Subject: Tracked reconnaissance robot with an arm

We make search and disposal equipment for police and army teams and sell it through dealers, who also repair it. We need a small tracked robot with an arm, a gripper and a raised camera, to go and look at a suspect object and bring it away. We expect to sell 100 a year. It is a premium product: reliability comes before price, but we won't pay for show.

One person carries it, so it should weigh no more than 15 kg. Ready to travel, camera up, it must fit within 550 x 400 x 450 mm. It has to climb stairs of up to 35 degrees with 180 mm risers, and do at least 0.8 m/s on the flat.

The arm must pick things off the floor in front, and on level ground lift 2.3 kg held 300 mm ahead of the tracks. The gripper should take objects 90 mm wide and squeeze with 70 N. If power fails or someone hits the emergency stop, the arm must not drop its load. The operator needs views ahead, behind, into the gripper, and from at least 300 mm above the floor. That high camera will be knocked, and must survive it.

A search lasts two hours at an average of 55 W, on a 24 V supply. Teams fly with spare batteries, so each must stay under 100 Wh and change without tools. The robot works in rain and dust and is hosed down afterwards: IP65. Our aerials have type N plugs and our tether an M12 Ethernet plug. Dealers add their own sensors on top, and must be able to adjust the tracks with hand tools.

We are a small machining and assembly works. We can pay for four moulds at most, and have no press shop.

## Design

**Stairs set the length**

A 180 mm riser at 35° puts the step edges 180/sin 35° = 314 mm apart. To keep two edges under the robot at all times, it must rest on at least 628 mm. A plain pair of tracks that long breaks the 550 mm travel limit. A short pair with 300 mm between axles drops between the edges.

So the main tracks stay short, 456 mm overall, and four tracked flippers swing about their axles. Each is 178.7 mm between centres. Laid down, they give 300 + 2 × 178.7 × cos 11.8° = 650 mm on the ground; upright, they add nothing to the length.

Front and rear flippers share one plane, which keeps the width to 331 mm. The price is that both pairs cannot fold inward together, and the controller must keep them apart.

**Pulling up the slope**

I expect about 17 kg, so the climb takes 17.2 × 9.81 × sin 35° = 97 N, plus an estimated 14 N of drag in the flipper belts. Each side gives 4 N m at a 70 mm belt radius, together 114 N, and twice that at the peak. At 130 rpm this is 54 W a side, from a 90 W gearmotor with its own brake.

The motors are 100 mm long and the hull is 144 mm wide inside, so they cannot lie end to end. One drives a rear hub, the other a front hub, each through 45 and 55 teeth.

Each hub runs in two 6805 bearings, 21 mm apart. If the whole robot rests on one flipper's root, the outer bearing takes 170 × 97/21 = 785 N, against 2,600 N static.

The tracks are natural rubber over aramid cord, moulded with 5 mm pitch teeth and a guide rib. Two moulds make all six tracks. A third makes the acetal main wheels, eight a robot. The other five kinds of wheel and roller are machined, because moulds for them would take the count to eight.

**Lifting the robot on its flippers**

Standing on four tips, each pair carries 85 N × 0.179 m = 15 N m. All the weight on one pair needs 30 N m. I rate each pair at 25 N m, 35 at the peak.

Four separate drives would let left and right move apart, but would double the motors, worms and drivers. One cross shaft per pair does the work. Its weakest section is the 10.9 mm square at each end, with about 140 MPa if one flipper takes the full 37 N m. Doubled for the notch at its shoulder, that is 280 MPa; quenched and tempered 42CrMo4 yields in shear at about 430.

A fall could break the worm teeth, so the worm wheel is squeezed in a slip clutch. A disc spring of 8.7 kN on faces of 16.6 and 22.6 mm mean radius slips at 8,700 × 0.1 × 0.0392 = 34 N m, or about 37 at a friction of 0.11, so it may cut the 35 N m peak short. A magnet ring on the clutch hub still gives the true angle afterwards.

**An arm that should hold without power**

The grip point lies 468 mm from the shoulder with the arm straight. The payload gives 2.3 × 9.81 × 0.468 = 10.6 N m there and 5.6 N m at the elbow. The shoulder is rated at 25 N m, which leaves 14 for the arm itself, or 6 kg at half reach. The elbow has 14 N m.

A coaxial gearmotor with a brake would be more efficient. At 64 mm long before its brake, it would stick out of a joint 42 mm wide. A worm turns the motor into the arm tube and should hold by friction. The shoulder motor lies in the 28.45 mm bore of the upper arm.

At 25 N m the 28-tooth wheel carries 25/0.021 = 1,190 N. With a friction of 0.1 the worm is about 45% efficient, so it needs 2 N m at 93 rpm, or 20 W from a 40 W motor. The same motor and worm serve yaw, shoulder, elbow and both flipper pairs, so dealers stock one cartridge. It screws out past its wheel.

The worms are hardened 42CrMo4, the wheels phosphor bronze. Paired angular-contact bearings take the thrust, 35/0.021 = 1.7 kN at the shoulder's peak, of 3.8 static. The tube is 31.75 mm 6061, with 22 MPa of bending at 25 N m.

**Wrist and gripper**

The wrist gives 3 N m, enough for the payload held 100 mm off its axis (2.3 N m). Its two bearings are only 12 mm apart, so the payload puts about 355 N on the front one.

Scissor fingers would tilt as they open and squeeze round objects out. Parallelogram links keep the faces parallel over an opening of 100 mm. A spindle drives both fingers through one nut with 630 N. The weakest position gives 89 N a finger before friction, so I expect 80 N. The screw should hold the grip: it needs a friction of 0.8/(π × 4.48) × cos 30° = 0.05, about half that of greased bronze.

**A mast that gives way**

The mast puts the lens 363 mm up. A stiff mast would strip its small gears when knocked. Pan and tilt therefore drive through tolerance rings that slip at 0.4 N m, about 9 N on the head. The legs fold by hand through 90° against friction washers. After a slip, the axes seek their zeros again.

**Hull and processes at 100 a year**

A cast hull would need a pattern, and its seats and threads would still be machined. I use milled 6061 plates, pocketed to 2 mm in the sides and deck, and dowelled at the corners. That suits a machining works and sets the gear centres. The floor is laser-cut 7075, 2.66 mm thick, because it takes the stones.

Arm housings, brackets and covers are milled or turned from 6061; the slender links and legs are 7075. Battery boxes are printed in PA12. The flipper belts slide on milled shoes of HDPE, in its ultra-high-molecular-weight grade.

**Power, stop and cables**

Two packs of 25.2 V and 3.5 Ah hold 88 Wh each. They sit in side boxes between the track runs, behind doors with turn buttons. The stop button on the deck drops the drive relay; the track brakes then close and the worms should hold.

Supply, CAN and video run through the hollow joint shafts and twist with them, each joint having its own driver. That saves slip rings at yaw, shoulder and elbow. Only the wrist has one, for six thin leads.

Motors, drivers, bearings, seals, cameras, radio, computer and packs are bought.

**Building and repairing it**

Each side plate is built up complete with hubs, motor, road wheels and battery box. The sides close over the two flipper shafts, then come end plates, floor with boards, and deck. Tracks and flippers follow from outside, then the mast and the arm on its plinth. The main tracks are tensioned by sliding the top rollers, whose screws a key reaches from outside; each flipper has a jack screw. The deck lifts with the mast on it.

**Check against the brief**

- Mass 15 kg: missed. The estimate is 17.2 kg, without the brakes still to be added for holding. I see no cheap way to save 2.2 kg and their weight: would you accept the extra weight, or pay for an arm that comes off and is carried separately with the packs?
- Travel size: met, 456 × 331 × 382 mm of 550 × 400 × 450, with camera and flippers upright, arm folded and the aerial unscrewed.
- Stairs: length met. Pull is 114 N against 111 N, so the margin is thin and needs a test; the added brakes' weight cuts it further. Carrying 2.3 kg upstairs takes 124 N, which uses peak torque. Before release I must work out whether the motors stand that heat for a whole flight, or gear them down: the spare speed allows 0.95/0.8 = 1.19 times the ratio, for 135 N.
- Speed: met by calculation, 0.95 m/s where 0.8 is asked.
- Floor pick-up: met. The grip point reaches 246 mm below an elbow 233 mm high.
- 2.3 kg at 300 mm: reach met, at 335 mm. Balance isn't shown: with the arm out, the robot's own centre of gravity must lie 2.3 × 413/17.2 = 55 mm or more behind the front axles. That has to be worked out from the weights; if it fails, the front flippers must be laid down to lift. On a 20° side slope the payload alone takes 3.6 of yaw's 6 N m.
- Gripper: opening met, 100 mm for objects of 90; 70 N to be tested.
- Holding without power: missed. The worms need friction above 1.5/17.2 × cos 20° = 0.082, close to that of greased bronze. The wrist has no brake and may turn under an off-centre load. The motors of the shared cartridge and of the wrist must each get a spring-applied brake; room for them in the arm tube, plinth and forearm has to be worked out, and they add weight. The model below doesn't have these brakes yet, and no robot may be released until the brakes are in and have held a full load.
- Views: met, with four cameras, the high one at 363 mm against 300. Knocks to the mast: to be tested.
- Two hours at 55 W: met on rated capacity, 176/55 = 3.2 h.
- Batteries: met, 88 Wh each, under 100, no tools, as long as no flipper is parked over a battery door.
- IP65: to be tested.
- Reliability: not shown. Twisting cables, belts and worm wheels need a life test before release.
- Type N and M12 sockets: met. Dealers' sensors: met. The deck has 13 blind M3 holes to bolt them to, but holes alone would leave them without supply or data. A sealed M12 socket behind the stop button therefore brings Ethernet and 12 V, fused at 0.5 A. Of the converter's 3 A, radio, cameras, lamps and mast motors take 1.2 and this socket 0.5, which leaves 1.3 for the controller board and the head's LEDs.
- Track adjustment: met, from outside.
- Moulds: met, three of four. No sheet-metal pressings.
- Price: not costed. The milled arm housings take much machine time.

design.py (build123d, millimetres) builds the pieces and their assembly, and ends with product, the parts list, where each made piece names the folder of its shop programs. Its other words: bodies: what moves as one, the first standing still; joins: how the copies of a body hold; joints: a tree, each at 0 in the pose drawn; stops: copies that meet at the end of a range; loops: pins that close a linkage; couples: gears, screws, belts and cables; rolls: how it runs on the floor; cables: drawn only; order: each copy with the way it comes from, and how far; show: about six seconds of the product at work; along: threaded on before the wire is fixed; yearly: how many are made in a year; spec: the ratings, loads, sizes and flows of such a product; drives: what moves each axis; tools: tool points with their payload. Part 1 of 5:

FILE: design.py
"""Tracked reconnaissance robot: two main tracks, four flippers, an arm with a gripper, and a camera mast.

The robot faces -y; +x is its left side. A station is a distance from the middle plane.
"""

from functools import cache
from math import acos, asin, atan, atan2, cos, degrees, hypot, pi, radians, sin, sqrt, tan
from typing import NamedTuple

from build123d import *


# Hull
WHEELBASE, AXLE_HEIGHT = 300, 78
AXLE_Y = WHEELBASE / 2
HULL_HALF, HULL_END, WALL = 80, 180, 8
HULL_BOTTOM, HULL_TOP, DECK_TOP, DECK_REAR = 33, 138, 148, 203
WALL_LOW, WALL_HIGH = HULL_BOTTOM - AXLE_HEIGHT, HULL_TOP - AXLE_HEIGHT
SKIN, POCKET_R = 2, 6.5
FLOOR_T, LINER_T = 2.66, 0.25  # the 7075 floor springs back from 1.6 kN on a stone, or a drop of 20 mm
GASKET_T, GASKET_GAP, DECK_LAND = 2, 1.55, 1
DECK_T = DECK_TOP - HULL_TOP
SIDE_SCREWS, END_SCREWS = (-168, -100, -34, 34, 100, 168), (-42, 42)
REAR_DECK_SCREWS = (-62, -18, 18, 62)  # clear of the mast's foot, so that the deck lifts with the mast on it
FLOOR_SCREWS, DECK_SCREWS = ([(s * (HULL_HALF - WALL / 2), y) for s in (-1, 1) for y in SIDE_SCREWS]
                             + [(x, s * (HULL_END + WALL / 2)) for s, xs in ((-1, END_SCREWS), (1, rear)) for x in xs]
                             for rear in (END_SCREWS, REAR_DECK_SCREWS))
CORNER_X, CORNER_HEIGHTS, CORNER_FLANGE = 65.5, (-19.5, 35), 7
CORNER_DOWEL, DOWEL_STANDS = -33, 3  # dowels set the end plates, and with them the flipper worms' centres
PANEL_T = 4
SADDLES = [(-46, -30), (46, -30)]
DRIVE_CAMERA, LAMP_HEIGHT, NOSE_PORT = (-13, -10), -30, 7
MAIN_SWITCH, TETHER, VENT = (47, 36), (47, -10), (-47, -10)
STOP_BUTTON, STOP_THREAD, STOP_DEPTH = (0, 45), 16, 20  # on the deck behind the plinth, open to a palm from above
SENSOR_SOCKET, SENSOR_SOCKET_DEPTH = (0, 100), 7  # for dealers' sensors; its plug stands between the folded arm and the folded mast
SERVICE, SERVICE_SCREWS, SERVICE_T = (-4, 146), (-14, 14), 3.04
MOUNT_AT, MOUNT_CIRCLE, MOUNT_ANGLES = (-10, 153), 56, range(135, 360, 45)  # blind M3 holes for accessories
MOUNT_PAIRS = [(48, 191), (44, 43), (60, -142), (44, -167)]
RADIO_X, RADIO_EARS, RADIO_TOP, AERIAL = -5, (-27, 27), 205, (-9, 215)

# Tracks and wheels: belts with round teeth of 5 mm pitch (HTD 5M)
BELT_PITCH, PITCH_LINE, TOOTH_HEIGHT, TOOTH_ROOT, GROOVE_D = 5, 0.55, 2, 2.7, 3.2
BELT_T, CLEAT_HEIGHT, RIB_WIDTH, RIB_HEIGHT = 3.5, 5, 5, 5
CORD_T, CORD_EDGE, CORD_PIN = 0.4, 1.5, 1.5  # aramid cords on the pitch line keep the stretch under 0.1 %
WHEEL_TEETH, TIP_TEETH = 88, 42
WHEEL_R, TIP_R, BELT_PLAY = 69.5, 32.9, 0.05
TOOTH_ANGLE = 360 / WHEEL_TEETH
TRACK_STATION, TRACK_WIDTH, TRACK_CLEATS = 108, 46, 56
WHEEL_GAP, WHEEL_WEB, WHEEL_RIM, WHEEL_BOSS = 6, 2.5, 4, 49
WHEEL_WIDTH = (TRACK_WIDTH - WHEEL_GAP) / 2
WHEEL_BOLT_CIRCLE, WHEEL_BOLT_ANGLE, WHEEL_SEAT = 39, 22.5, WHEEL_WIDTH - 4
ROLLER_Y, ROLLER_RISE, ROLLER_R, ROLLER_LENGTH = 73, 62.5, 15, 34
# The roller brackets slide on two screws each, which a key reaches from outside: the track's path goes from 1040.6 to 1048.8
BRACKET_SCREWS, BRACKET_SHIFT, BRACKET_TAIL, BRACKET_BOSS = (11.5, 21), (-4, 17), 8, 12
ROAD_WHEELS, ROAD_PITCH, ROAD_R, ROAD_WIDTH = 7, 27, 10, 13
ROAD_DROP = WHEEL_R - TOOTH_HEIGHT - ROAD_R + 0.5  # the road wheels press into the belt's teeth
ROAD_YS = [ROAD_PITCH * (k - ROAD_WHEELS // 2) for k in range(ROAD_WHEELS)]
RAIL_TOP, RAIL_SCREWS = -36, [(y, -40.5) for y in (-54, 0, 54)]
BOX_HALF, BOX_HEIGHT, BOX_DEPTH, BOX_WALL = 44, 74, 42, 2
BOX_EARS = [(x, y) for x in (-49, 49) for y in (14, 60)]
BOX_SOCKET, BOX_HINGE, BOX_LATCH, DOOR_OPEN = (0, 22), (BOX_HEIGHT + 1, BOX_DEPTH), (BOX_HALF + 3.5, 22), 164
HINGE_RELIEF = 2.6  # the box's roof ends in a blunt land behind the door's knuckle
DOOR_RECESS = (-10.5, 10.5), (63, 68)
DOOR_SEAM, DOOR_GRIP = -12, ((BOX_HALF - 4, BOX_HALF + 2), (47, 65))
PACK_PINS, PIN_LENGTH, PAD_T, PAD_GAP = (-2.5, 2.5), 7, 3, 2
SOCKET_NOSE, SOCKET_GLAND = 10, 7.5  # from the socket's flange; the nose seals in the pack's well by an O-ring 9.5 x 1.5

# Hubs and track drive
HUB_START, HUB_END, HUB_D, HUB_PILOT, HUB_HOLLOW = 37, 147, 25, 28, 20
CARRIER_D, CARRIER_LENGTH, CARRIER_FLANGE, CARRIER_CIRCLE = 43, 30, 3, 51
HUB_BEARINGS, HUB_KEY_FLOOR, GEAR_BACKLASH = (50, 71), HUB_D / 2 - 1.8, 0.06
GEAR_STATION, GEAR_FACE, DRIVE_MODULE, GEAR_TEETH, PINION_TEETH = 40, 7, 1, 55, 45
PINION_BORE = 8.04, 3.52  # diameter and flat
MOTOR_AT, MOTOR_STATION, MOTOR_CIRCLE = (AXLE_Y - 48, -14), 33, 31
FOOT_CIRCLE, FOOT_SCREWS, FOOT_DOWELS = 60, (92, 152, 212), (122, 182)

# Flippers
FLIPPER_LENGTH, FLIPPER_STATION, FLIPPER_WIDTH, FLIPPER_CLEATS = 178.7, 150.5, 26, 37
FRONT_RAISE, REAR_RAISE = 9 * TOOTH_ANGLE, 10 * TOOTH_ANGLE
FLIPPER_TAPER = degrees(asin((WHEEL_R - TIP_R) / FLIPPER_LENGTH))
FRAME_T, FRAME_EDGE, FORK_START, FORK_HALF = 6, 59, 82, 20
DISC_GAP, DISC_WIDTH, TIP_TOOTHED = 3.5, 11, 9.7
BUSH_SEAT, RING_SEAT, KNURLED = 22, 23, 0.08  # brass in acetal: turned so much larger, then knurled
DISC_HOLE, DISC_RINGS = 10.5, [(106.5, 16, 0), (68, 8, 11.25)]
SHAFT_D, SHAFT_SQUARE, SHAFT_HALF, SHAFT_WAISTS = 15, 11, 158.5, [(19, 34), (56, 125)]
OUTER_BUSH_BORE = SHAFT_D + 0.1  # D11 once pressed in: polyamide swells in the wet
CLAMP_T, CLAMP_XS, CLAMP_Y, TENSION_X = 4.76, (91, 108), 14.5, 100
CLAMP_SLOT, CLAMP_SUNK = (5, 7.6), 2.2
GUIDE_WIDTH, GUIDE_LOW, GUIDE_SPLIT = 24, 51, 92
# Nylon-faced teeth slide on 17.6 mm of UHMW-PE at a friction of 0.2: stairs of 35 degrees take 97 N to climb and 14 of drag, of a rated 114
GUIDE_RAMP, GUIDE_CHANNEL, GUIDE_SUNK = (5, 1), 6.4, 2
GUIDE_GROOVE = WHEEL_R - RIB_HEIGHT - 0.5
ROOT_GUIDE_SCREWS, TIP_GUIDE_SCREWS = (60, 82), (103, 128)

# Worm drives of the flippers and the arm: a hardened worm in a throated bronze wheel, in grease, at 100 rpm
# At the shoulder's rated 25 N m the teeth carry 1190 N: 470 MPa on the flanks and 44 of shear at the root, where ISO/TS 14521 allows 670 and 92.
WORM_MODULE, WORM_D, WORM_HALF, WORM_FACE, WORM_BACKLASH, THROAT = 1.5, 17.2, 10, 11, 0.15, 0.75
WORM_LEAD, LEAD_ANGLE = pi * WORM_MODULE, degrees(atan(WORM_MODULE / WORM_D))
HOB_R = 12.5  # the hob is a little larger than the worm, so that grease enters the mesh
FLIPPER_WHEEL_TEETH = 36
FLIPPER_CENTRES = (WORM_D + WORM_MODULE * FLIPPER_WHEEL_TEETH) / 2
WORM_START, WORM_END, WORM_NECK, WORM_SET_SCREW, WORM_SOCKET, WORM_ROOM = -19, 30, 13, 13, 20, 20.5
# A matched pair of 7900 angular-contact bearings takes the thrust, 1.7 kN at the peak against 3.8 static; the far 6800 is pressed
# into the housing, and the worm slides in it, so that a cartridge screws out past its wheel
THRUST_BEARINGS, THRUST_END, THRUST_NIP, WORM_FLOAT = (15.5, 21.5), 27.5, 0.1, 0.3
WORM_JOURNAL = 9.98  # 10 f6
SLEEVE_FLANGE, SLEEVE_LENGTH, SLEEVE_CIRCLE, GEARMOTOR_CIRCLE, GEARMOTOR_ANGLE = 3, 6, 27, 17, 15
CABLE_WAY, CABLE_WAY_D = 13.8, 4
CASE_SCREWS, CASE_DOWELS, CASE_END, CASE_CLOCK = [(a, b) for a in (-8, 8) for b in (-8, 8)], (-8, 8), THRUST_END + SLEEVE_FLANGE, 45
MAGNET_BORE, MAGNET_D, MAGNET_T = 26, 32, 2.5
ENCODER_D, ENCODER_T, ENCODER_GAP = 38, 1, 2.5  # 85 mT at the Hall elements, which are linear to 169

# Arm
PLINTH_Y, PLINTH_LENGTH, PLINTH_BASE, PLINTH_TOP, PLINTH_HEIGHT, PLINTH_ROOF = -60, 152, 116, 100, 33, 3
PLINTH_PITCH = 34
PLINTH_SCREWS = [(x, PLINTH_PITCH * k) for x in (-54, 54) for k in range(-2, 3)]
PLINTH_SLOT, PLINTH_SLOT_DEPTH = (20, 3.5), 2  # the vent slots are blind, and the hull stays sealed
PLINTH_SLOTS = [(field + 7 * column, 38 + 24 * row) for field in (-32, 4) for column in (-1, 0, 1) for row in (-1, 0, 1)]
YAW_Y, SHOULDER_HEIGHT = -95, 230
TURRET_Z, TURRET_HEIGHT = DECK_TOP + PLINTH_HEIGHT + 0.5, 14
POST_WIDTH, POST_DEPTH, POST_SOCKET = 36, 26, 19.5
POST_RISE = SHOULDER_HEIGHT - TURRET_Z - TURRET_HEIGHT
POST_SCREWS, YAW_SCREWS = [(x, y) for x in (-13, 13) for y in (-8.5, 8.5)], (5.5, 14.5)
HOUSING_WIDTH, JOINT_WIDTH, COVER_SCREWS = 36, 42, 6
LOBE_R, LOBE_NOSE, WORM_PLANE = 13.5, 21.5, HOUSING_WIDTH / 2
COLLAR_D, COLLAR_START, SLIT, SLIT_ROOT, SLIT_SAW = 35.8, 15, 1.2, 35, 63
LUG_D, LUG_WIDTH, LUG_RISE, LUG_BACK, WEB_WIDTH, WEB_REACH = 10, 20, 19.2, 6, 33.6, 13
JOINT_SHAFT_D, JOINT_BORE, JOINT_BEARINGS, JOINT_FLOOR = 20, 7, (4.5, 30.5), 1.2
JOINT_JOURNAL = 19.98  # 20 g6: the cover slides on with its bearing, so that no press acts through the balls
JOINT_FLATS, JOINT_CORNERS, JOINT_SEAT = 21, 23.5, (11.5, 24.5)  # the wheel's hexagon: 48 MPa at 35 N m
MESH_WINDOW, MESH_WINDOW_INSET = 28, 4.5  # a keyseat cutter blunts the edges where the worm's bore breaks into the wheel's
LINK_GAP, LINK_SOCKET, LINK_WALL, LINK_CIRCLE = 1, 8, 5, 13
PLUG_D, PLUG_PITCH, PLUG_T, PLUG_THREAD = 20, 1, 7.4, 8.9  # M20 x 1
PLUG_HEAD_D, PLUG_HEAD_T = 21.6, 1
LINK_RING, LINK_GROOVE, PLUG_GLAND = 18.5, 1.5, 20.2  # O-rings 18.5 x 1 on plugs and shafts, squeezed by 20 and 24 %
RING_LEAD, RING_LEAD_ANGLE = 0.9, 20  # lead-in to ISO 3601-2, whose mouth is wider than the free O-ring
PLUG_NECK, SHAFT_RING, YAW_SCREW_SEAT = PLUG_HEAD_T + RING_LEAD + LINK_GROOVE, 1.75, 5.3  # depths in their holes
UPPER_ARM, UPPER_ARM_RAISE, ELBOW_ANGLE = 222, 12.3, 14.8
TUBE_D, TUBE_BORE, TUBE_NOTCH = 31.75, 28.45, (4.6, 2.8)
COIL_R, COIL_PITCH = 11, 4  # the service loop in the tube
WRIST_AHEAD, WRIST_ABOVE, WRIST_ASIDE, FOREARM_HUB, FOREARM_CABLE = 35.5, 22, 14, 26, (7, 16.2)


class JointSize(NamedTuple):
    """What differs between the shoulder and the two smaller joints."""
    name: str
    radius: float
    collar_end: float
    teeth: int
    cavity: float
    screw_circle: float

    @property
    def centres(self):
        return (WORM_D + WORM_MODULE * self.teeth) / 2


LARGE = JointSize("Shoulder", radius=28.5, collar_end=56, teeth=28, cavity=47, screw_circle=52)
SMALL = JointSize("Joint", radius=25.5, collar_end=48, teeth=24, cavity=41, screw_circle=46)

# Wrist and gripper
HAND_WIDTH, HAND_HEIGHT, HAND_CORNER, HAND_WALL = 62, 41, 3, 1.7
WRIST_LENGTH, WRIST_GAP, FLANGE_T, GRIPPER_BACK, GRIPPER_LENGTH = 42, 1, 3, 4.5, 38.5
WRIST_PANEL, WRIST_PANEL_DEPTH = ((6, 36), (-19, 19)), 0.5
SIDE_PANEL, SIDE_PANEL_DEPTH, SIDE_PANEL_RIM = (1.2, 17), 0.7, 2
GRIPPER_SCREWS, GRIPPER_SCREW_SEAT = [(x, y) for x in (-27.5, 27.5) for y in (-15, 15)], 2.8
HAND_SCREWS = [(x, y) for x in (-26.5, 26.5) for y in (-16.5, 16.5)]
WRIST_MODULE, WRIST_TEETH, WRIST_PINION_TEETH, WRIST_FACE, WRIST_GEAR_Z = 0.8, 28, 17, 5, 8.8
WRIST_GEAR_BORE, WRIST_PINION_BORE = (12.08, 5.04), (4.08, 1.54)  # diameter and flat, with room for the quench
WRIST_CENTRES, WRIST_MOTOR_ANGLE = WRIST_MODULE * (WRIST_TEETH + WRIST_PINION_TEETH) / 2, 175
WRIST_PLATE_T, WRIST_PLATE_SCREWS, WRIST_SENSOR = 5, [(-16.2, -15.3), (-16.2, 15.3)], (-6.5, -12.5)
WRIST_PLATE_Z, WRIST_PLATE_HALF, WRIST_LEDGE, WRIST_SENSOR_Z, WRIST_DOWEL_DEPTH = 8.5, 18.3, 17, 2.5, 2.3
# The pinion runs in a bush on each side, which share its 285 N (428 at the peak, 12 MPa); the motor's shaft gives it torque only
PINION_JOURNALS, PINION_BUSH, PINION_MOUTH = (8, 6), 3, (4.3, 1.2)
CAPSULE_D, CAPSULE_LENGTH, CAPSULE_STUB, CAPSULE_FLATS = 6.5, 10, 3, 3.2  # the slip ring in the roll shaft
CAPSULE_POCKET = (WRIST_ABOVE, WRIST_ASIDE - 4.5), 13, 5  # place, diameter and depth of the room for its leads in the forearm
WRIST_BEARINGS = 18.5, 30.5  # two 6805: 360 N each under the payload, against 2600 static
WRIST_NECK, WRIST_HOLLOW_D, WRIST_HOLLOW_FLOOR = (5.8, 15.5), 21, 21
POD_R, POD_BACK, POD_WALL, POD_CABLE = 12.5, -14.5, 1.25, (15.5, 23.5)
CRANK_PIVOT, GUIDE_PIVOT, LINK_LENGTH = (21, 16), (9, 36), 51
LINK_SHUT, LINK_OPEN, LINK_ANGLE = -4, 66, 23.5
LINK_MIDDLE = (LINK_SHUT + LINK_OPEN) / 2
NUT_PIN_X, SPINDLE_PITCH, GRIPPER_FRONT, SPINDLE_GLAND = 8, 0.8, 4.5, (7.4, 3.4)
FINGER_HEIGHT, TONGUE, PALM_GAP, PALM_HEIGHT = 19, 9, 19.4, 36
CHEVRONS = [(28, 38, -7), (40, 54, -9), (56, 69, -11.5)]  # start, end and floor of the pockets in a finger's back
FINGER_PIVOT = (GUIDE_PIVOT[0] - CRANK_PIVOT[0], GUIDE_PIVOT[1] - CRANK_PIVOT[1])
HOOD_FRONT, HOOD_LENGTH, HOOD_LENS, HOOD_SCREW_X = -11, 27, 12, 26

# Mast
MAST_AT, MAST_HEIGHT, MAST_D, MAST_FOOT = (40, 172), 95, 17, 32
MAST_OPENING = 24, 14  # in the deck, inside the gasket; the pan motor and the plugs pass
MAST_SCREWS = [(x, y) for x in (-11.5, 11.5) for y in (-11.5, 11.5)]
FOLD_RISE, LEG_LENGTH, LEG_X, LEG_D, LEG_FLATS, TIE_DROP = 13, 59, 22, 14, 11, 15
PAN_D, FOLD_SEAT, FOLD_JOURNAL, GROMMET_D = 21, 11, 8, 4.4
FOLD_SPRING = 0.7  # fitted height, 1 when free: 550 N, and the fold holds 2 N m
BARREL_D, BARREL_LENGTH, NECK_RISE, NECK_INLET, NECK_SCREWS = 17, 29.4, 30, 17, (12, 18)
HEAD_AHEAD, HEAD_RISE, BEZEL, BEZEL_DEPTH, HEAD_LENGTH = 32, 46, 42, 17, 60
BEZEL_SCREWS = [(y, -3.7) for y in (-11, 11)]
LENS, LED_SEAT, LED_SCREWS = (8, 2), 7, [(-13, -14), (13, -14)]
LEDS = [(-14 + 4.5 * k, LENS[1] + y) for y, count in ((10, 4), (0, 3), (-10, 4)) for k in range(count)]

# Electronics
STANDOFF_HEIGHT, BOBBIN_HEIGHT = 8, 6  # rubber bobbins keep the floor's bending from the boards
BOARD_T, BOARD_Z, BOARD_MARGIN = 1.6, HULL_BOTTOM - FLOOR_T + STANDOFF_HEIGHT + BOBBIN_HEIGHT, 5
POWER_SIZE, POWER_Y, CONTROLLER_SIZE, CONTROLLER_Y = (124, 74), -29, (100, 56), 38
POWER_SOCKETS = {
    "left pack": (-46, 27), "right pack": (-46, 11), "left track": (46, 26), "rear flippers": (46, 17), "arm": (46, 8),
    "front flippers": (46, -1), "right track": (46, -10), "stop button": (20, -24), "main switch": (29, -24), "radio": (41, -24),
    "controller": (24, -32), "computer and network": (39, -32)}
CONTROLLER_SOCKETS = {
    "power board": (45, 0), "computer": (-45, 0), "left track": (-33, 22), "rear flippers": (-22, 22), "front flippers": (18, 22),
    "right track": (29, 22), "front lamp": (-36, -22), "rear lamp": (-28, -22), "arm": (-17, -22), "stop button": (-7, -22),
    "pan": (7, -22), "tilt and head": (28, -22), "sensor socket": (6, 22)}
TRAY_T, TRAY_SCREWS, MODULE_PLACES = 1.52, [(x, WALL_HIGH - 5) for x in (-46, 0, 46)], [(-27, 27), (27, 27)]
SENSOR_D, SENSOR_LENGTH, HOME_MAGNET_T = 3, 8, 2
MODULE_SIZE, MODULE_SCREWS, MODULE_PORTS = (48, 46), [(-19, -18), (19, 18)], (9, 14)

# Standard parts
COARSE = {2: 0.4, 2.5: 0.45, 3: 0.5, 4: 0.7, 5: 0.8, 6: 1}
CLEARANCE = {2: 2.4, 2.5: 2.9, 3: 3.4, 4: 4.5, 5: 5.5, 6: 6.6}
CAP_HEAD = {2: 3.8, 2.5: 4.5, 3: 5.5, 4: 7}
KEY_SIZE = {2: 1.5, 2.5: 2, 3: 2.5, 4: 3, 5: 4, 6: 5}
BEARINGS = {"6805": (25, 37, 7, 28.8), "6804": (20, 32, 7, 23.8), "7900": (10, 22, 6, 13.5),
            "6800": (10, 19, 5, 12.9), "688": (8, 16, 5, 10.6)}
SLIP, PRESS, N7, M7 = 0.04, 0.03, 0.02, 0.01
HEXAGON_PLAY, SQUARE_PLAY = 0.06, 0.08  # across milled flats in a broached hole

CUT = Mode.SUBTRACT
X, Y, Z = Vector(1, 0, 0), Vector(0, 1, 0), Vector(0, 0, 1)


# ---------------------------------------------------------------- Features

def polar(radius, angle, about=(0, 0)):
    return about[0] + radius * cos(radians(angle)), about[1] + radius * sin(radians(angle))


def circle_of(diameter, count, start=0):
    return [polar(diameter / 2, start + 360 * k / count) for k in range(count)]


def level(points, z):
    return [(x, y, z) for x, y in points]


def slab(xs, ys, zs, r=0, mode=Mode.ADD, plane=Plane.XY):
    """A block or pocket between the given limits, with upright corners of radius r."""
    size = abs(xs[1] - xs[0]), abs(ys[1] - ys[0])
    with BuildSketch(plane.offset(zs[0])) as outline:
        with Locations((sum(xs) / 2, sum(ys) / 2)):
            RectangleRounded(*size, r) if r else Rectangle(*size)
    extrude(outline.sketch, zs[1] - zs[0], mode=mode)


def both(half):
    return -half, half


def prism(corners, zs, mode=Mode.ADD, plane=Plane.XY):
    """An extruded polygon; a corner is (x, y) or (x, y, radius)."""
    with BuildSketch(plane.offset(zs[0])) as outline:
        Polygon(*[c[:2] for c in corners], align=None)
        for x, y, r in (c for c in corners if len(c) > 2):
            fillet(outline.vertices().sort_by_distance((x, y, 0))[0], r)
    extrude(outline.sketch, zs[1] - zs[0], dir=plane.z_dir, mode=mode)


def turned(*corners, at=((0, 0, 0),), way=Z, mode=Mode.ADD):
    """A revolved profile at each place; a corner is (diameter, z) or (diameter, z, chamfer)."""
    plain, points = [Vector(c[0] / 2, 0, c[1]) for c in corners], []
    for k, (corner, p) in enumerate(zip(corners, plain)):
        beside = plain[k - 1], plain[(k + 1) % len(plain)]
        points += [p + (q - p).normalized() * corner[2] for q in beside] if len(corner) > 2 else [p]
    solid = Solid.revolve(Face(Wire.make_polygon(points)), 360, Axis.Z)
    add([solid.moved(Plane(p, z_dir=way).location) for p in at], mode=mode)


def disc(d, zs, bore=0, at=((0, 0),), mode=Mode.ADD):
    turned((bore, zs[0]), (d, zs[0]), (d, zs[1]), (bore, zs[1]), at=level(at, 0), mode=mode)


def drill(at, d, depth, way=-Z, lead=0, point=False):
    """Holes from the given mouths, with a lead-in chamfer or the drill's point."""
    mouth = [(d + 2 * lead, 0), (d, lead)] if lead else [(d, 0)]
    turned((0, 0), *mouth, (d, depth), (0, depth + 0.3 * d * point), at=at, way=way, mode=CUT)


def tap(at, d, depth, way=-Z):
    """Blind tapped holes; the core hole runs two pitches further."""
    core, end = d - COARSE[d], depth + 2 * COARSE[d]
    turned((0, 0), (d, 0), (d, depth), (core, depth), (core, end), (0, end + 0.3 * core), at=at, way=way, mode=CUT)


def countersink(at, d, depth, way=-Z, sunk=0):
    """Holes for ISO 10642 heads."""
    drill(at, CLEARANCE[d], depth, way, lead=(2.24 * d - CLEARANCE[d]) / 2 + sunk)


def counterbore(at, d, seat, depth, way=-Z):
    """Holes for ISO 4762 heads."""
    head, hole = CAP_HEAD[d] + 0.5, CLEARANCE[d]
    turned((0, 0), (head, 0), (head, seat), (hole, seat), (hole, depth), (0, depth), at=at, way=way, mode=CUT)


def keyseat(floor, z, length):
    """A seat on the +X side of a shaft for a DIN 6885 key, 5 wide."""
    with BuildSketch(Plane.YZ.offset(floor)) as seat:
        with Locations((0, z)):
            SlotOverall(length, 5, rotation=90)
    extrude(seat.sketch, 5, mode=CUT)


def keyway(roof, zs):
    slab((0, roof), both(2.5), zs, mode=CUT)


def teeth(module, count, zs, backlash, helix=0):
    """Involute teeth of 20 degrees; at mid-width a tooth points along +X."""
    pitch = module * count / 2
    base, root, tip = pitch * cos(radians(20)), pitch - 1.25 * module, pitch + module
    twist = degrees((zs[1] - zs[0]) * tan(radians(helix)) / pitch)
    start = max(base, root)
    radii = [start + (tip - start) * (k / 4) ** 1.5 for k in range(5)]

    def involute(r):
        return tan(acos(base / r)) - acos(base / r)

    def half(r):
        return degrees((pi * module / 2 - backlash) / (2 * pitch) + involute(pitch) - involute(r))

    edges = []
    for k in range(count):
        def at(r, angle):
            return Vector(*polar(r, 360 * k / count - twist / 2 + angle), zs[0])
        edges.append(Edge.make_spline([at(r, -half(r)) for r in radii]))
        edges.append(Edge.make_three_point_arc(at(tip, -half(tip)), at(tip, 0), at(tip, half(tip))))
        edges.append(Edge.make_spline([at(r, half(r)) for r in radii[::-1]]))
        edges.append(Edge.make_three_point_arc(at(root, half(start)), at(root, 180 / count), at(root, 360 / count - half(start))))
        if start > root:
            edges += [Edge.make_line(at(root, a), at(start, a)) for a in both(half(start))]
    face, rise = Face(Wire(edges)), Z * (zs[1] - zs[0])
    add(Solid.extrude_linear_with_rotation(face, Z * zs[0], rise, twist) if helix else Solid.extrude(face, rise))


def throat_shift(z):
    """How far a worm wheel's gap has risen at z from the middle plane, in modules."""
    return (HOB_R - sqrt(HOB_R ** 2 - z ** 2)) / WORM_MODULE


def throated_teeth(count):
    """A worm wheel whose gaps wrap round the worm, for line contact; at mid-width a tooth points along +X."""
    pitch = WORM_MODULE * count / 2
    base, outside = pitch * cos(radians(20)), pitch + WORM_MODULE + THROAT

    def involute(r):
        return tan(angle := acos(min(base / r, 1))) - angle

    def section(z):
        rise, twist = WORM_MODULE * throat_shift(z), degrees(z * tan(radians(LEAD_ANGLE)) / pitch)
        root, tooth = pitch - 1.25 * WORM_MODULE + rise, WORM_LEAD / 2 - WORM_BACKLASH + 2 * rise * tan(radians(20))
        radii = [root + (outside + 0.3 - root) * k / 5 for k in range(6)]
        halves = [180 / count - degrees(tooth / (2 * pitch) + involute(pitch) - involute(r)) for r in radii]
        left, right = ([Vector(*polar(r, twist + side * half), z) for r, half in zip(radii, halves)] for side in (1, -1))
        return Wire([Edge.make_spline(left), Edge.make_line(left[-1], right[-1]), Edge.make_spline(right[::-1]), Edge.make_line(right[0], left[0])])

    with BuildSketch(Plane.XZ) as blank:
        Rectangle(outside, WORM_FACE, align=(Align.MIN, Align.CENTER))
        with Locations((pitch + WORM_D / 2, 0)):
            Circle(WORM_D / 2 - WORM_MODULE, mode=CUT)
    revolve(blank.sketch, Axis.Z)
    gap = Solid.make_loft([section((WORM_FACE + 0.4) * k / 4) for k in range(-2, 3)])
    add([gap.rotate(Axis.Z, 360 * (k + 0.5) / count) for k in range(count)], mode=CUT)


def hexagon(flats, zs, mode=Mode.ADD):
    prism(circle_of(flats / cos(radians(30)), 6), zs, mode)


def flatted_bore(d, flat, zs):
    """A bore with a flat on its +X side."""
    with BuildSketch(Plane.XY.offset(zs[0])) as outline:
        Circle(d / 2)
        split(bisect_by=Plane.YZ.offset(flat), keep=Keep.BOTTOM)
    extrude(outline.sketch, zs[1] - zs[0], mode=CUT)


# ---------------------------------------------------------------- Hull

@cache
def make_side_plate():
    """Outer face on z = 0, axles on y = 0."""
    rim, flange_depth = 9.5, 18.5
    low, high = WALL_LOW + rim, WALL_HIGH - rim
    pockets = [(both(66), (low, high)), ((-118, -50), (low, 4)), ((-118, -79), (-20, high)), ((79, 122), (23, high)),
               (both(169), (32, high)), ((85, 119), (low, 8))]
    with BuildPart() as plate:
        slab(both(HULL_END), (WALL_LOW, WALL_HIGH), (-WALL, 0))
        for xs, ys in pockets:
            slab(xs, ys, (-WALL, -SKIN), POCKET_R, CUT)
        for end in (-1, 1):
            for y in CORNER_HEIGHTS:
                slab((end * (HULL_END - CORNER_FLANGE), end * HULL_END), (y - 10, y + 10), (-flange_depth, 0))
            drill([(end * HULL_END, y, CORNER_X - HULL_HALF) for y in CORNER_HEIGHTS], 4, CORNER_FLANGE, X * -end)
            drill([(end * HULL_END, CORNER_DOWEL, -WALL / 2)], 2.98, 10 - DOWEL_STANDS + 0.5, X * -end, point=True)
            drill([(end * AXLE_Y, 0, 0)], CARRIER_D, WALL, lead=0.4)
            drill([(end * AXLE_Y + x, y, 0) for x, y in circle_of(CARRIER_CIRCLE, 4, 45)], 3, WALL)
            with BuildSketch(Plane.XY.offset(-BRACKET_BOSS)):
                SlotCenterPoint((end * ROLLER_Y, sum(BRACKET_SCREWS) / 2), (end * ROLLER_Y, BRACKET_SCREWS[1]), 8)
            extrude(amount=BRACKET_BOSS)
            tap([(end * ROLLER_Y, y, 0) for y in BRACKET_SCREWS], 4, 8.3)
        drill(level(RAIL_SCREWS, 0), CLEARANCE[4], WALL)
        drill([(x, RAIL_TOP + y, 0) for x, y in BOX_EARS], CLEARANCE[3], WALL)
        drill([(BOX_SOCKET[0], RAIL_TOP + BOX_SOCKET[1], 0)], 12, WALL)
        countersink(level([polar(FOOT_CIRCLE / 2, a, MOTOR_AT) for a in FOOT_SCREWS], 0), 4, WALL)
        drill(level([polar(FOOT_CIRCLE / 2, a, MOTOR_AT) for a in FOOT_DOWELS], 0), 3.02, WALL)
        tap(level(TRAY_SCREWS, -WALL), 3, 5.3, Z)
        tap([(x, WALL_HIGH, -WALL / 2) for x in SIDE_SCREWS], 3, 6.5, -Y)
        tap([(x, WALL_LOW, -WALL / 2) for x in SIDE_SCREWS], 3, 7.3, Y)
    return plate.part


def end_plate_features(deck_screws):
    """Inner face on z = 0, axle height on y = 0."""
    panels = [((s * 30, s * 71), ys) for s in (-1, 1) for ys in ((-35.5, 1), (9, 51))]
    panels += [(both(23), (12, 51)), (both(23), (LAMP_HEIGHT - 6, LAMP_HEIGHT + 6))]
    slab(both(HULL_HALF), (WALL_LOW, WALL_HIGH), (0, WALL))
    for xs, ys in panels:
        slab(xs, ys, (PANEL_T, WALL), 5, CUT)
    screws = [(x, y) for x in both(CORNER_X) for y in CORNER_HEIGHTS] + SADDLES
    drill(level(screws + [(x, FLIPPER_CENTRES + y) for x, y in CASE_SCREWS], WALL), CLEARANCE[4], WALL)
    pins = [(x, CORNER_DOWEL) for x in both(HULL_HALF - WALL / 2)] + [(x, FLIPPER_CENTRES) for x in CASE_DOWELS]
    drill(level(pins, 0), 3.02, DOWEL_STANDS + 0.2, Z)
    drill([(*DRIVE_CAMERA, WALL)], 14, WALL)  # M14 x 1
    drill([(0, LAMP_HEIGHT, WALL)], CLEARANCE[4], WALL)
    tap([(x, WALL_HIGH, WALL / 2) for x in deck_screws], 3, 6.5, -Y)
    tap([(x, WALL_LOW, WALL / 2) for x in END_SCREWS], 3, 7.3, Y)


@cache
def make_front_plate():
    with BuildPart() as plate:
        end_plate_features(END_SCREWS)
        drill([(0, DRIVE_CAMERA[1], WALL)], NOSE_PORT, WALL - PANEL_T)
    return plate.part


@cache
def make_rear_plate():
    with BuildPart() as plate:
        end_plate_features(REAR_DECK_SCREWS)
        drill(level([MAIN_SWITCH, TETHER, VENT], WALL), 12, WALL)  # M12 x 1
    return plate.part


def board_screws(size):
    return [(x, y) for x in both(size[0] / 2 - BOARD_MARGIN) for y in both(size[1] / 2 - BOARD_MARGIN)]


STANDOFFS = [(x, y + row) for size, row in ((POWER_SIZE, POWER_Y), (CONTROLLER_SIZE, CONTROLLER_Y)) for x, y in board_screws(size)]


@cache
def make_floor():
    with BuildPart() as floor:
        slab(both(HULL_HALF), both(HULL_END + WALL), (0, FLOOR_T), 1)
        drill(level(FLOOR_SCREWS, FLOOR_T), CLEARANCE[3], FLOOR_T)
        drill(level(STANDOFFS, FLOOR_T), 4.2, FLOOR_T)
    return floor.part


@cache
def make_floor_liner():
    """Insulates the floor under both boards."""
    ys = POWER_Y - POWER_SIZE[1] / 2 - 2, CONTROLLER_Y + CONTROLLER_SIZE[1] / 2 + 2
    with BuildPart() as liner:
        slab(both(POWER_SIZE[0] / 2 + 2), ys, (0, LINER_T), 3)
        drill(level(STANDOFFS, LINER_T), 5, LINER_T)
    return liner.part


@cache
def make_deck_gasket():
    with BuildPart() as gasket:
        slab(both(HULL_HALF - DECK_LAND - 0.2), both(HULL_END + WALL - DECK_LAND - 0.2), (0, GASKET_T), 5)
        slab(both(HULL_HALF - WALL), both(HULL_END), (0, GASKET_T), 3, CUT)
        drill(level(DECK_SCREWS, GASKET_T), CLEARANCE[3], GASKET_T)
    return gasket.part


@cache
def make_deck():
    """Top face on z = 0; its rim lands on the walls, round a rebate for the gasket."""
    pockets = [(both(71), (-179, -146)), (both(55), (-179, -139)), (both(71), (19, 76)), (both(71), (79, 121)), ((-71, -42), (79, 179)),
               ((19, 71), (79, 153)), ((-26, 23), (152, 179))]
    mounts = [(side * x, y) for x, y in MOUNT_PAIRS for side in (-1, 1)]
    with BuildPart() as deck:
        slab(both(HULL_HALF), (-HULL_END - WALL, DECK_REAR), (-DECK_T, 0), 1)
        for xs, ys in pockets:
            slab(xs, ys, (-DECK_T, -SKIN), POCKET_R, CUT)
        for side in (-1, 1):
            slab((side * 58.5, side * 71), (-136, 16), (-DECK_T, -SKIN), 5, CUT)
        disc(6.4, (-DECK_T, 0), at=mounts)
        disc(STOP_THREAD + 8, (-DECK_T / 2, 0), at=[STOP_BUTTON])
        disc(20, (-DECK_T / 2, 0), at=[SENSOR_SOCKET])
        slab(both(HULL_HALF - DECK_LAND), both(HULL_END + WALL - DECK_LAND), (-DECK_T, GASKET_GAP - DECK_T), 5, CUT)
        slab(both(47), (PLINTH_Y - 71, PLINTH_Y + 71), (-DECK_T, 0), POCKET_R, CUT)
        counterbore(level(DECK_SCREWS, 0), 3, 3.5, DECK_T)
        tap(level(mounts + [polar(MOUNT_CIRCLE / 2, angle, MOUNT_AT) for angle in MOUNT_ANGLES], 0), 3, 5.5)
        tap([(x, PLINTH_Y + y, 0) for x, y in PLINTH_SCREWS], 3, 5.8)
        tap([(MAST_AT[0] + x, MAST_AT[1] + y, 0) for x, y in MAST_SCREWS], 3, 5.8)
        tap([(SERVICE[0] + x, SERVICE[1], 0) for x in SERVICE_SCREWS], 3, 5.8)
        tap([(RADIO_X + x, DECK_REAR, -DECK_T / 2) for x in RADIO_EARS], 3, 6, -Y)
        drill([(*SERVICE, 0)], 8, DECK_T)
        drill([(*STOP_BUTTON, 0)], STOP_THREAD, DECK_T)  # M16 x 1
        drill([(*SENSOR_SOCKET, 0)], 12, DECK_T)  # M12 x 1
        slab(*[(at - size / 2, at + size / 2) for at, size in zip(MAST_AT, MAST_OPENING)], (-DECK_T, 0), POCKET_R, CUT)
        drill([(RADIO_X, DECK_REAR, -DECK_T / 2)], 5.2, 26, -Y)
    return deck.part


@cache
def make_service_cover():
    """Closes the port for the hull's leak test."""
    with BuildPart() as cover:
        slab(both(20), both(6.5), (0, SERVICE_T), 3)
        countersink([(x, 0, SERVICE_T) for x in SERVICE_SCREWS], 3, SERVICE_T)
    return cover.part


@cache
def make_tray():
    """Hangs inside a side plate with two modules, so that the boards' sockets lie open from above."""
    screws = [(a + x, b + y) for a, b in MODULE_PLACES for x, y in MODULE_SCREWS]
    with BuildPart() as tray:
        slab(both(52), (4, WALL_HIGH - 1), (0, TRAY_T), 4)
        for x, y in MODULE_PLACES:
            slab((x - 14, x + 14), (y - 15, y + 15), (0, TRAY_T), 4, CUT)
        drill(level(TRAY_SCREWS + screws, TRAY_T), CLEARANCE[3], TRAY_T)
    return tray.part


@cache
def make_battery_box():
    """Back on z = 0, bottom on y = 0."""
    inside, (u, v) = BOX_HALF - BOX_WALL, BOX_LATCH
    with BuildPart() as box:
        slab(both(BOX_HALF), (0, BOX_HEIGHT), (0, BOX_DEPTH), 2)
        for x, y in BOX_EARS:
            slab((x - 6, x + 6), (y - 4.5, y + 4.5), (0, 9), 1)
        turned((0, 0), (6.2, 0), (6.2, 2 * BOX_HALF), (0, 2 * BOX_HALF), at=[(-BOX_HALF, *BOX_HINGE)], way=X, mode=CUT)
        slab(both(BOX_HALF), (BOX_HEIGHT - BOX_WALL, BOX_HEIGHT), (BOX_DEPTH - HINGE_RELIEF, BOX_DEPTH), mode=CUT)
        for x in (-30, 18):
            turned((0, 0), (5.4, 0), (5.4, 12), (0, 12), at=[(x, *BOX_HINGE)], way=X)
            slab((x, x + 12), (BOX_HEIGHT - BOX_WALL, BOX_HINGE[0] + 1), (BOX_DEPTH - 6, BOX_DEPTH))
        slab(both(inside), (BOX_WALL, BOX_HEIGHT - BOX_WALL), (BOX_WALL, BOX_DEPTH), mode=CUT)
        prism([(BOX_HALF - 1, v - 5), (u + 5, v - 5, 3), (u + 5, v + 5, 3), (BOX_HALF - 1, v + 5)], (BOX_DEPTH - 8, BOX_DEPTH))
        drill([(-BOX_HALF, *BOX_HINGE)], 2.1, 2 * BOX_HALF, X)
        drill([(*BOX_LATCH, BOX_DEPTH)], 4, 5.5)
        drill(level(BOX_EARS, 0), 2.3, 9, Z)
        drill([(*BOX_SOCKET, 0)], 12, BOX_WALL, Z)
    return box.part


@cache
def make_battery_door():
    with BuildPart() as door:
        slab(both(BOX_HALF), (0, BOX_HEIGHT), (BOX_DEPTH, BOX_DEPTH + BOX_WALL), 2)
        turned((0, 0), (5.4, 0), (5.4, 2 * BOX_HALF), (0, 2 * BOX_HALF), at=[(-BOX_HALF, *BOX_HINGE)], way=X)
        for x in (-30.5, 17.5):
            slab((x, x + 13), (BOX_HEIGHT - 2.5, BOX_HEIGHT + 5), (BOX_DEPTH - 4, BOX_DEPTH + 4), mode=CUT)
        for recess in (DOOR_RECESS, DOOR_GRIP):
            slab(*recess, (BOX_DEPTH + 1.2, BOX_DEPTH + BOX_WALL), 1.5, CUT)
        slab([DOOR_SEAM + x for x in both(0.5)], (0, BOX_HEIGHT - 3), (BOX_DEPTH + 1.6, BOX_DEPTH + BOX_WALL), mode=CUT)
        drill([(-BOX_HALF, *BOX_HINGE)], 2.4, 2 * BOX_HALF, X)
    return door.part


@cache
def make_battery_pad():
    """On the door; it keeps the pack in its socket."""
    with BuildPart() as pad:
        slab(both(30), (17, 47), (0, PAD_T), 3)
    return pad.part


# ---------------------------------------------------------------- Running gear

def belt_runs(wheels):
    """For each wheel (x, y, radius), anticlockwise: the wheel, and the angles at which the belt meets and leaves it."""
    leaves = []
    for (x, y, r), (u, v, s) in zip(wheels, wheels[1:] + wheels[:1]):
        leaves.append(degrees(atan2(v - y, u - x) - acos((r - s) / hypot(u - x, v - y))))
    return [(wheel, leaves[k - 1], leaves[k - 1] + (leaves[k] - leaves[k - 1]) % 360) for k, wheel in enumerate(wheels)]


def belt_face(wheels, out):
    """All that lies inside a line `out` from the belt's inner side."""
    arcs = [[Vector(polar(r + out, angle, (x, y))) for angle in (a, (a + b) / 2, b)] for (x, y, r), a, b in belt_runs(wheels)]
    lines = [Edge.make_line(arcs[k - 1][2], arc[0]) for k, arc in enumerate(arcs)]
    return Face(Wire(lines + [Edge.make_three_point_arc(*arc) for arc in arcs]))


def belt_places(wheels, count=None):
    """Evenly spaced places on the belt's inner side, X outward, from the first wheel's +X point; one a tooth if no count is given."""
    runs, stretches = belt_runs(wheels), []
    for ((x, y, r), a, b), ((u, v, s), _, _) in zip(runs, runs[1:] + runs[:1]):
        start, end = Vector(polar(r, b, (x, y))), Vector(polar(s, b, (u, v)))
        stretches.append((radians(b - a) * (r + PITCH_LINE), Vector(x, y), Vector(x, y), r, a, b))
        stretches.append(((end - start).length, start, end, 0, b, b))
    total = sum(stretch[0] for stretch in stretches)
    count, first = count or round(total / BELT_PITCH), radians(-runs[0][1] % 360) * (wheels[0][2] + PITCH_LINE)
    places = []
    for k in range(count):
        along = (first + total * k / count) % total
        for length, start, end, r, a, b in stretches:
            if along <= length:
                angle = a + (b - a) * along / length
                places.append(Pos(start + (end - start) * (along / length)) * Rot(Z=angle) * Pos(X=r))
                break
            along -= length
    return places


def cord_features(wheels, width, mode=Mode.ADD):
    inner, outer = (belt_face(wheels, PITCH_LINE + out).outer_wire() for out in both(CORD_T / 2))
    extrude(Face(outer, [inner]), width / 2 - CORD_EDGE, both=True, mode=mode)


def cord_pins(wheels, width):
    """Pins in the mould carry the cord band, and leave their holes in the track's inboard edge."""
    return [(place * Pos(PITCH_LINE, 0, -width / 2)).position for place in belt_places(wheels)[::14]]


def track_features(wheels, width, cleats, notches, notch):
    """A toothed belt, moulded over its cords, with a guide rib inside and notched cleats outside."""
    edge = TOOTH_ROOT / 2
    tips = [[(p * Pos(x, y)).position for x, y in ((0, -edge), (-TOOTH_HEIGHT, 0), (0, edge))] for p in belt_places(wheels)]
    inside = [e for k, t in enumerate(tips) for e in (Edge.make_line(tips[k - 1][2], t[0]), Edge.make_three_point_arc(*t))]
    extrude(Face(belt_face(wheels, BELT_T).outer_wire(), [Wire(inside)]), width / 2, both=True)
    extrude(Face(belt_face(wheels, 1).outer_wire(), [belt_face(wheels, -RIB_HEIGHT).outer_wire()]), RIB_WIDTH / 2, both=True)
    top, forms = BELT_T + CLEAT_HEIGHT, []
    for row in notches:
        with BuildPart(mode=Mode.PRIVATE) as cleat:
            prism([(BELT_T - 1, -4), (top, -2.5, 1.2), (top, 2.5, 1.2), (BELT_T - 1, 4)], both(width / 2))
            for z in (*row, *both(width / 2 + 1)):
                prism([(z - notch, top + 1), (z - notch + 2.5, top - 2), (z + notch - 2.5, top - 2), (z + notch, top + 1)], both(5), CUT, Plane.ZX)
        forms.append(cleat.part)
    add([forms[k % 2].moved(place) for k, place in enumerate(belt_places(wheels, cleats))])
    cord_features(wheels, width, CUT)
    drill(cord_pins(wheels, width), CORD_PIN, CORD_EDGE, Z)


MAIN_LOOP = [(AXLE_Y, 0, WHEEL_R), (ROLLER_Y, ROLLER_RISE, ROLLER_R + TOOTH_HEIGHT),
             (-ROLLER_Y, ROLLER_RISE, ROLLER_R + TOOTH_HEIGHT), (-AXLE_Y, 0, WHEEL_R)]
FLIPPER_LOOP = [(FLIPPER_LENGTH, 0, TIP_R), (0, 0, WHEEL_R)]


@cache
def make_main_track():
    with BuildPart() as track:
        track_features(MAIN_LOOP, TRACK_WIDTH, TRACK_CLEATS, [(0,), both(8)], 4)
    return track.part


@cache
def make_flipper_track():
    with BuildPart() as track:  # the teeth's nylon facing, 0.2 thick, goes into the mould with the cord band and is not drawn apart
        track_features(FLIPPER_LOOP, FLIPPER_WIDTH, FLIPPER_CLEATS, [(0,), both(5.5)], 3)
    return track.part


def make_cord_band(wheels, width):
    with BuildPart() as band:
        cord_features(wheels, width)
    return band.part


def groove_circle(radius):
    return 2 * (radius - PITCH_LINE)


def toothed_dish(radius, count, zs, recess, boss):
    """A pulley with round grooves, hollow between its rim and its boss."""
    disc(2 * (radius - BELT_PLAY), zs)
    disc(GROOVE_D, zs, at=circle_of(groove_circle(radius), count), mode=CUT)
    disc(2 * (radius - WHEEL_RIM), recess, boss, mode=CUT)


def perforate(zs):
    disc(DISC_HOLE, zs, at=[p for ring in DISC_RINGS for p in circle_of(*ring)], mode=CUT)


@cache
def make_main_wheel():
    """One moulded half of a wheel; the side that lies on the hub's flange is z = 0."""
    top, web, tip, rim = WHEEL_WIDTH, WHEEL_WIDTH - WHEEL_WEB, 2 * (WHEEL_R - BELT_PLAY), 2 * (WHEEL_R - WHEEL_RIM)
    bolts, draft = circle_of(WHEEL_BOLT_CIRCLE, 4, WHEEL_BOLT_ANGLE), 0.4
    with BuildPart() as wheel:
        turned((HUB_PILOT + 0.2, 0), (HUB_PILOT + 4.6, 0), (HUB_PILOT + 5.4, web), (rim - 2 * draft, web), (rim, 0), (tip, 0), (tip - draft, top),
               (HUB_PILOT + 0.2 + draft, top))
        turned((0, 0), (GROOVE_D, 0), (GROOVE_D + draft, top), (0, top), at=level(circle_of(groove_circle(WHEEL_R), WHEEL_TEETH), 0), mode=CUT)
        turned((0, 0), (9, 0), (10.5, web), (0, web), at=level(bolts, 0))
        disc(18, (web, top), at=circle_of(102, 14), mode=CUT)
        turned((0, 0), (4.7, 0), (4.4, WHEEL_SEAT), (7.4, WHEEL_SEAT), (7.6, top), (0, top), at=level(bolts, 0), mode=CUT)
    return wheel.part

@cache
def make_bearing_carrier():
    """The flange lies on the hull at z = 0; seats for two 6805 bearings and a 28 x 37 seal."""
    inner, outer, seat = HUB_BEARINGS[0] + 7 - HULL_HALF, HUB_BEARINGS[1] - HULL_HALF, 37 - N7
    with BuildPart() as carrier:
        turned((seat, -CARRIER_LENGTH, 0.5), (CARRIER_D - SLIP, -CARRIER_LENGTH, 0.5), (CARRIER_D - SLIP, 0), (60, 0),
               (60, CARRIER_FLANGE, 0.3), (seat, CARRIER_FLANGE, 0.5), (seat, outer), (34.5, outer), (34.5, inner), (seat, inner))
        countersink(level(circle_of(CARRIER_CIRCLE, 4, 45), CARRIER_FLANGE), 3, CARRIER_FLANGE)
    return carrier.part


@cache
def make_hub():
    """The middle of the wheel flange is z = 0."""
    start, end, shoulder, gear = (s - TRACK_STATION for s in (HUB_START, HUB_END, HUB_BEARINGS[1] + 7, GEAR_STATION))
    pilot, flange = HUB_PILOT - SLIP, WHEEL_GAP / 2
    with BuildPart() as hub:
        turned((17, start, 0.5), (HUB_D, start, 0.5), (HUB_D, shoulder), (pilot, shoulder, 0.3), (pilot, -flange), (47, -flange, 0.3),
               (47, flange, 0.3), (pilot, flange), (pilot, end, 0.5), (21, end, 0.3), (21, end - 18), (HUB_HOLLOW, end - 18),
               (HUB_HOLLOW, start + 18), (16, start + 18), (16, start + 15), (17, start + 15))
        disc(HUB_D + 1, (gear - 1.3, gear), 23.9, mode=CUT)  # DIN 471, 25 x 1.2
        keyseat(HUB_KEY_FLOOR, gear + 5, 8)
        drill(level(circle_of(WHEEL_BOLT_CIRCLE, 8, WHEEL_BOLT_ANGLE), flange), 4, WHEEL_GAP)
    return hub.part


@cache
def make_hub_gear():
    length = HUB_BEARINGS[0] - GEAR_STATION
    with BuildPart() as gear:
        teeth(DRIVE_MODULE, GEAR_TEETH, (0, GEAR_FACE), GEAR_BACKLASH)
        turned((0, GEAR_FACE), (33, GEAR_FACE), (33, length - 0.5), (28.6, length - 0.5), (28.6, length), (0, length))
        drill([(0, 0, length)], HUB_D + 0.02, length, lead=0.3)
        keyway(HUB_D / 2 + 1.4, (0, length))
        drill(level(circle_of(41, 10, 18), GEAR_FACE), 6, GEAR_FACE)
    return gear.part


@cache
def make_hub_spacer():
    """Stands in for the gear on the two idle hubs."""
    length = HUB_BEARINGS[0] - GEAR_STATION
    with BuildPart() as spacer:
        turned((HUB_D + 0.1, 0, 0.3), (28.6, 0, 0.2), (28.6, length, 0.2), (HUB_D + 0.1, length, 0.3))
    return spacer.part


@cache
def make_drive_pinion():
    length = 15
    with BuildPart() as pinion:
        teeth(DRIVE_MODULE, PINION_TEETH, (0, GEAR_FACE), GEAR_BACKLASH)
        turned((0, GEAR_FACE), (17, GEAR_FACE), (17, length, 0.5), (0, length))
        flatted_bore(*PINION_BORE, (0, length))
        drill(level(circle_of(28, 6, 30), GEAR_FACE), 9, GEAR_FACE)
        drill([(8.5, 0, 11)], 4, 6, -X)
    return pinion.part


@cache
def make_motor_bracket():
    """The motor's face is z = 0; a curved wall stands round the pinion and reaches the side plate."""
    height, plate, boss, flank = HULL_HALF - WALL - MOTOR_STATION, 4, 20.5, 57
    first, last = FOOT_SCREWS[0], FOOT_SCREWS[-1]
    with BuildPart() as bracket:
        with BuildSketch():
            with BuildLine(mode=Mode.PRIVATE):
                middle = CenterArc((0, 0), FOOT_CIRCLE / 2, first, last - first)
            SlotArc(middle, WALL)
        extrude(amount=height)
        disc(2 * boss, (0, plate))
        ends = [[polar(boss, a + s * flank), polar(WALL / 2, a + s * flank, polar(FOOT_CIRCLE / 2, a))] for a, s in ((first, -1), (last, 1))]
        prism([*ends[0], *[polar(FOOT_CIRCLE / 2, a) for a in sorted(FOOT_SCREWS + FOOT_DOWELS)], *ends[1][::-1]], (0, plate))
        drill([(0, 0, 0)], 22, plate, Z, lead=0.3)
        countersink(level(circle_of(MOTOR_CIRCLE, 4), plate), 3, plate)
        tap(level([polar(FOOT_CIRCLE / 2, a) for a in FOOT_SCREWS], height), 4, 9.5)
        drill(level([polar(FOOT_CIRCLE / 2, a) for a in FOOT_DOWELS], height), 2.98, 7, point=True)
    return bracket.part


@cache
def make_rail():
    """Carries the road wheels and the battery box; it lies on the hull at z = 0, with the axles' height at y = 0."""
    half, middle = 88, TRACK_STATION - HULL_HALF
    web = middle - WHEEL_GAP / 2, middle + WHEEL_GAP / 2
    with BuildPart() as rail:
        slab(both(half), (-ROAD_DROP - 5.5, WALL_LOW), web)
        slab(both(62), (WALL_LOW, RAIL_TOP), (0, web[1]))
        slab(both(62), (RAIL_TOP - 3, RAIL_TOP), (0, BOX_DEPTH + BOX_WALL))
        for side in (-1, 1):
            slab((4, web[0] - 2), (side * 6, side * 48), (WALL_LOW, RAIL_TOP), POCKET_R, CUT, Plane.ZX)
        drill([(y, -ROAD_DROP, web[1]) for y in ROAD_YS], 6, WHEEL_GAP)
        tap(level(RAIL_SCREWS, 0), 4, 9.5, Z)
    return rail.part


@cache
def make_road_wheel():
    with BuildPart() as wheel:
        turned((6.2, 0), (2 * ROAD_R, 0, 0.6), (2 * ROAD_R, ROAD_WIDTH, 0.6), (12, ROAD_WIDTH), (12, ROAD_WIDTH + 0.6),
               (6.2, ROAD_WIDTH + 0.6))
    return wheel.part


ROAD_REACH = WHEEL_GAP / 2 + ROAD_WIDTH + 1


@cache
def make_road_axle():
    with BuildPart() as axle:
        turned((0, -ROAD_REACH - 2.5), (6 + PRESS, -ROAD_REACH - 2.5, 0.5), (6 + PRESS, ROAD_REACH), (9, ROAD_REACH),
               (9, ROAD_REACH + 1.5, 0.3), (0, ROAD_REACH + 1.5))
        disc(7, (-ROAD_REACH - 0.75, -ROAD_REACH), 5, mode=CUT)  # DIN 6799, 5
    return axle.part


ROLLER_ENDS = [TRACK_STATION - HULL_HALF + z for z in both(ROLLER_LENGTH / 2 + 0.25)]
BRACKET_REACH = TRACK_STATION + TRACK_WIDTH / 2 - HULL_HALF
BRACKET_SLOT = [y - ROLLER_RISE - shift for y, shift in zip(BRACKET_SCREWS, BRACKET_SHIFT[::-1])]


@cache
def make_roller_bracket():
    """A fork about the roller's axis, with a slotted tail; it lies on the hull at z = 0."""
    eye, half, drop, (low, high) = 20, 5.5, 32.5, BRACKET_SLOT
    with BuildPart() as bracket:
        with BuildSketch() as outline:
            Circle(eye / 2)
            Rectangle(2 * half, drop, align=(Align.CENTER, Align.MAX))
            fillet(outline.vertices().filter_by(lambda v: -eye < v.Y < -1), 8)
            fillet(outline.vertices().group_by(Axis.Y)[0], 3)
        extrude(amount=BRACKET_REACH)
        slab(both(half), (low - half, -eye), (0, BRACKET_TAIL), 3)
        with BuildSketch():
            SlotCenterPoint((0, (low + high) / 2), (0, high), CLEARANCE[4])
        extrude(amount=BRACKET_TAIL, mode=CUT)
        slab((7 - drop, eye), ROLLER_ENDS, both(eye), POCKET_R, CUT, Plane.YZ)
        drill([(0, 0, BRACKET_REACH)], 8, 8)
        drill([(0, 0, BRACKET_REACH)], 14.5, 2)
        drill([(0, 4.5 - drop, BRACKET_REACH)], 4, 8, point=True)
        drill([(0, 0, 0)], 6, ROLLER_ENDS[0], Z)
    return bracket.part


@cache
def make_roller():
    half = ROLLER_LENGTH / 2
    with BuildPart() as roller:
        turned((8.2, -half), (2 * ROLLER_R, -half, 1), (2 * ROLLER_R, half, 1), (8.2, half))
        disc(2 * ROLLER_R + 1, both(WHEEL_GAP / 2), 16, mode=CUT)
    return roller.part


@cache
def make_roller_pin():
    seat, top = BRACKET_REACH - 2, BRACKET_REACH + 1
    with BuildPart() as pin:
        turned((0, 1), (6, 1, 0.7), (6, ROLLER_ENDS[0]), (4.6, ROLLER_ENDS[0]), (4.6, ROLLER_ENDS[0] + 2.5),
               (8 - SLIP, ROLLER_ENDS[0] + 2.5, 0.4), (8 - SLIP, seat), (14, seat), (14, top, 0.5), (0, top))
        slab(both(8), both(0.8), (top - 1.5, top), mode=CUT)
    return pin.part


# ---------------------------------------------------------------- Flippers

@cache
def make_flipper_shaft():
    shoulder, neck = FLIPPER_STATION - FRAME_T / 2, FLIPPER_STATION + FRAME_T / 2 - 0.3
    with BuildPart() as shaft:
        turned((0, -SHAFT_HALF), (10 - SLIP, -SHAFT_HALF, 0.5), (10 - SLIP, -neck), (SHAFT_D - SLIP, -neck, 0.4),
               (SHAFT_D - SLIP, neck, 0.4), (10 - SLIP, neck), (10 - SLIP, SHAFT_HALF, 0.5), (0, SHAFT_HALF))
        for end in (-1, 1):
            with BuildSketch(Plane.XY.offset(end * shoulder)):
                Circle(SHAFT_D)
                Rectangle(SHAFT_SQUARE - SQUARE_PLAY, SHAFT_SQUARE - SQUARE_PLAY, mode=CUT)
            extrude(amount=end * FRAME_T, mode=CUT)
            for waist in SHAFT_WAISTS:
                disc(SHAFT_D + 1, [end * z for z in waist], 12, mode=CUT)
            tap([(0, 0, end * SHAFT_HALF)], 6, 12, Z * -end)
        keyseat(SHAFT_D / 2 - 3, 2, 20)
    return shaft.part


DRIVE_DISC_BOSS = FLIPPER_STATION - DISC_GAP - DISC_WIDTH - TRACK_STATION - TRACK_WIDTH / 2


@cache
def make_inner_flipper_wheel():
    """Bolted to the main wheel; its boss also locates the flipper frame."""
    top = DISC_WIDTH + 0.3
    with BuildPart() as wheel:
        toothed_dish(WHEEL_R, WHEEL_TEETH, (0, DISC_WIDTH), (WHEEL_WEB, DISC_WIDTH), WHEEL_BOSS)
        disc(WHEEL_BOSS, (-DRIVE_DISC_BOSS, top))
        perforate((0, WHEEL_WEB))
        drill([(0, 0, -DRIVE_DISC_BOSS)], HUB_PILOT, top + DRIVE_DISC_BOSS, Z, lead=0.5)
        counterbore(level(circle_of(WHEEL_BOLT_CIRCLE, 4, WHEEL_BOLT_ANGLE), top), 4, 6.8, top + DRIVE_DISC_BOSS)
    return wheel.part


@cache
def make_outer_flipper_wheel():
    with BuildPart() as wheel:
        toothed_dish(WHEEL_R, WHEEL_TEETH, (0, DISC_WIDTH), (0, DISC_WIDTH - WHEEL_WEB), 36)
        perforate((0, DISC_WIDTH))
        drill([(0, 0, DISC_WIDTH)], BUSH_SEAT, DISC_WIDTH)
        drill([(0, 0, DISC_WIDTH)], 30, 2)
    return wheel.part


@cache
def make_wheel_bush():
    seat = BUSH_SEAT + KNURLED
    with BuildPart() as bush:
        turned((16, -0.3, 0.3), (seat, -0.3, 0.5), (seat, DISC_WIDTH - 2), (29.8, DISC_WIDTH - 2), (29.8, DISC_WIDTH + 0.5, 0.4),
               (20, DISC_WIDTH + 0.5, 0.4), (20, DISC_WIDTH - 2), (16, DISC_WIDTH - 2, 0.3))
    return bush.part
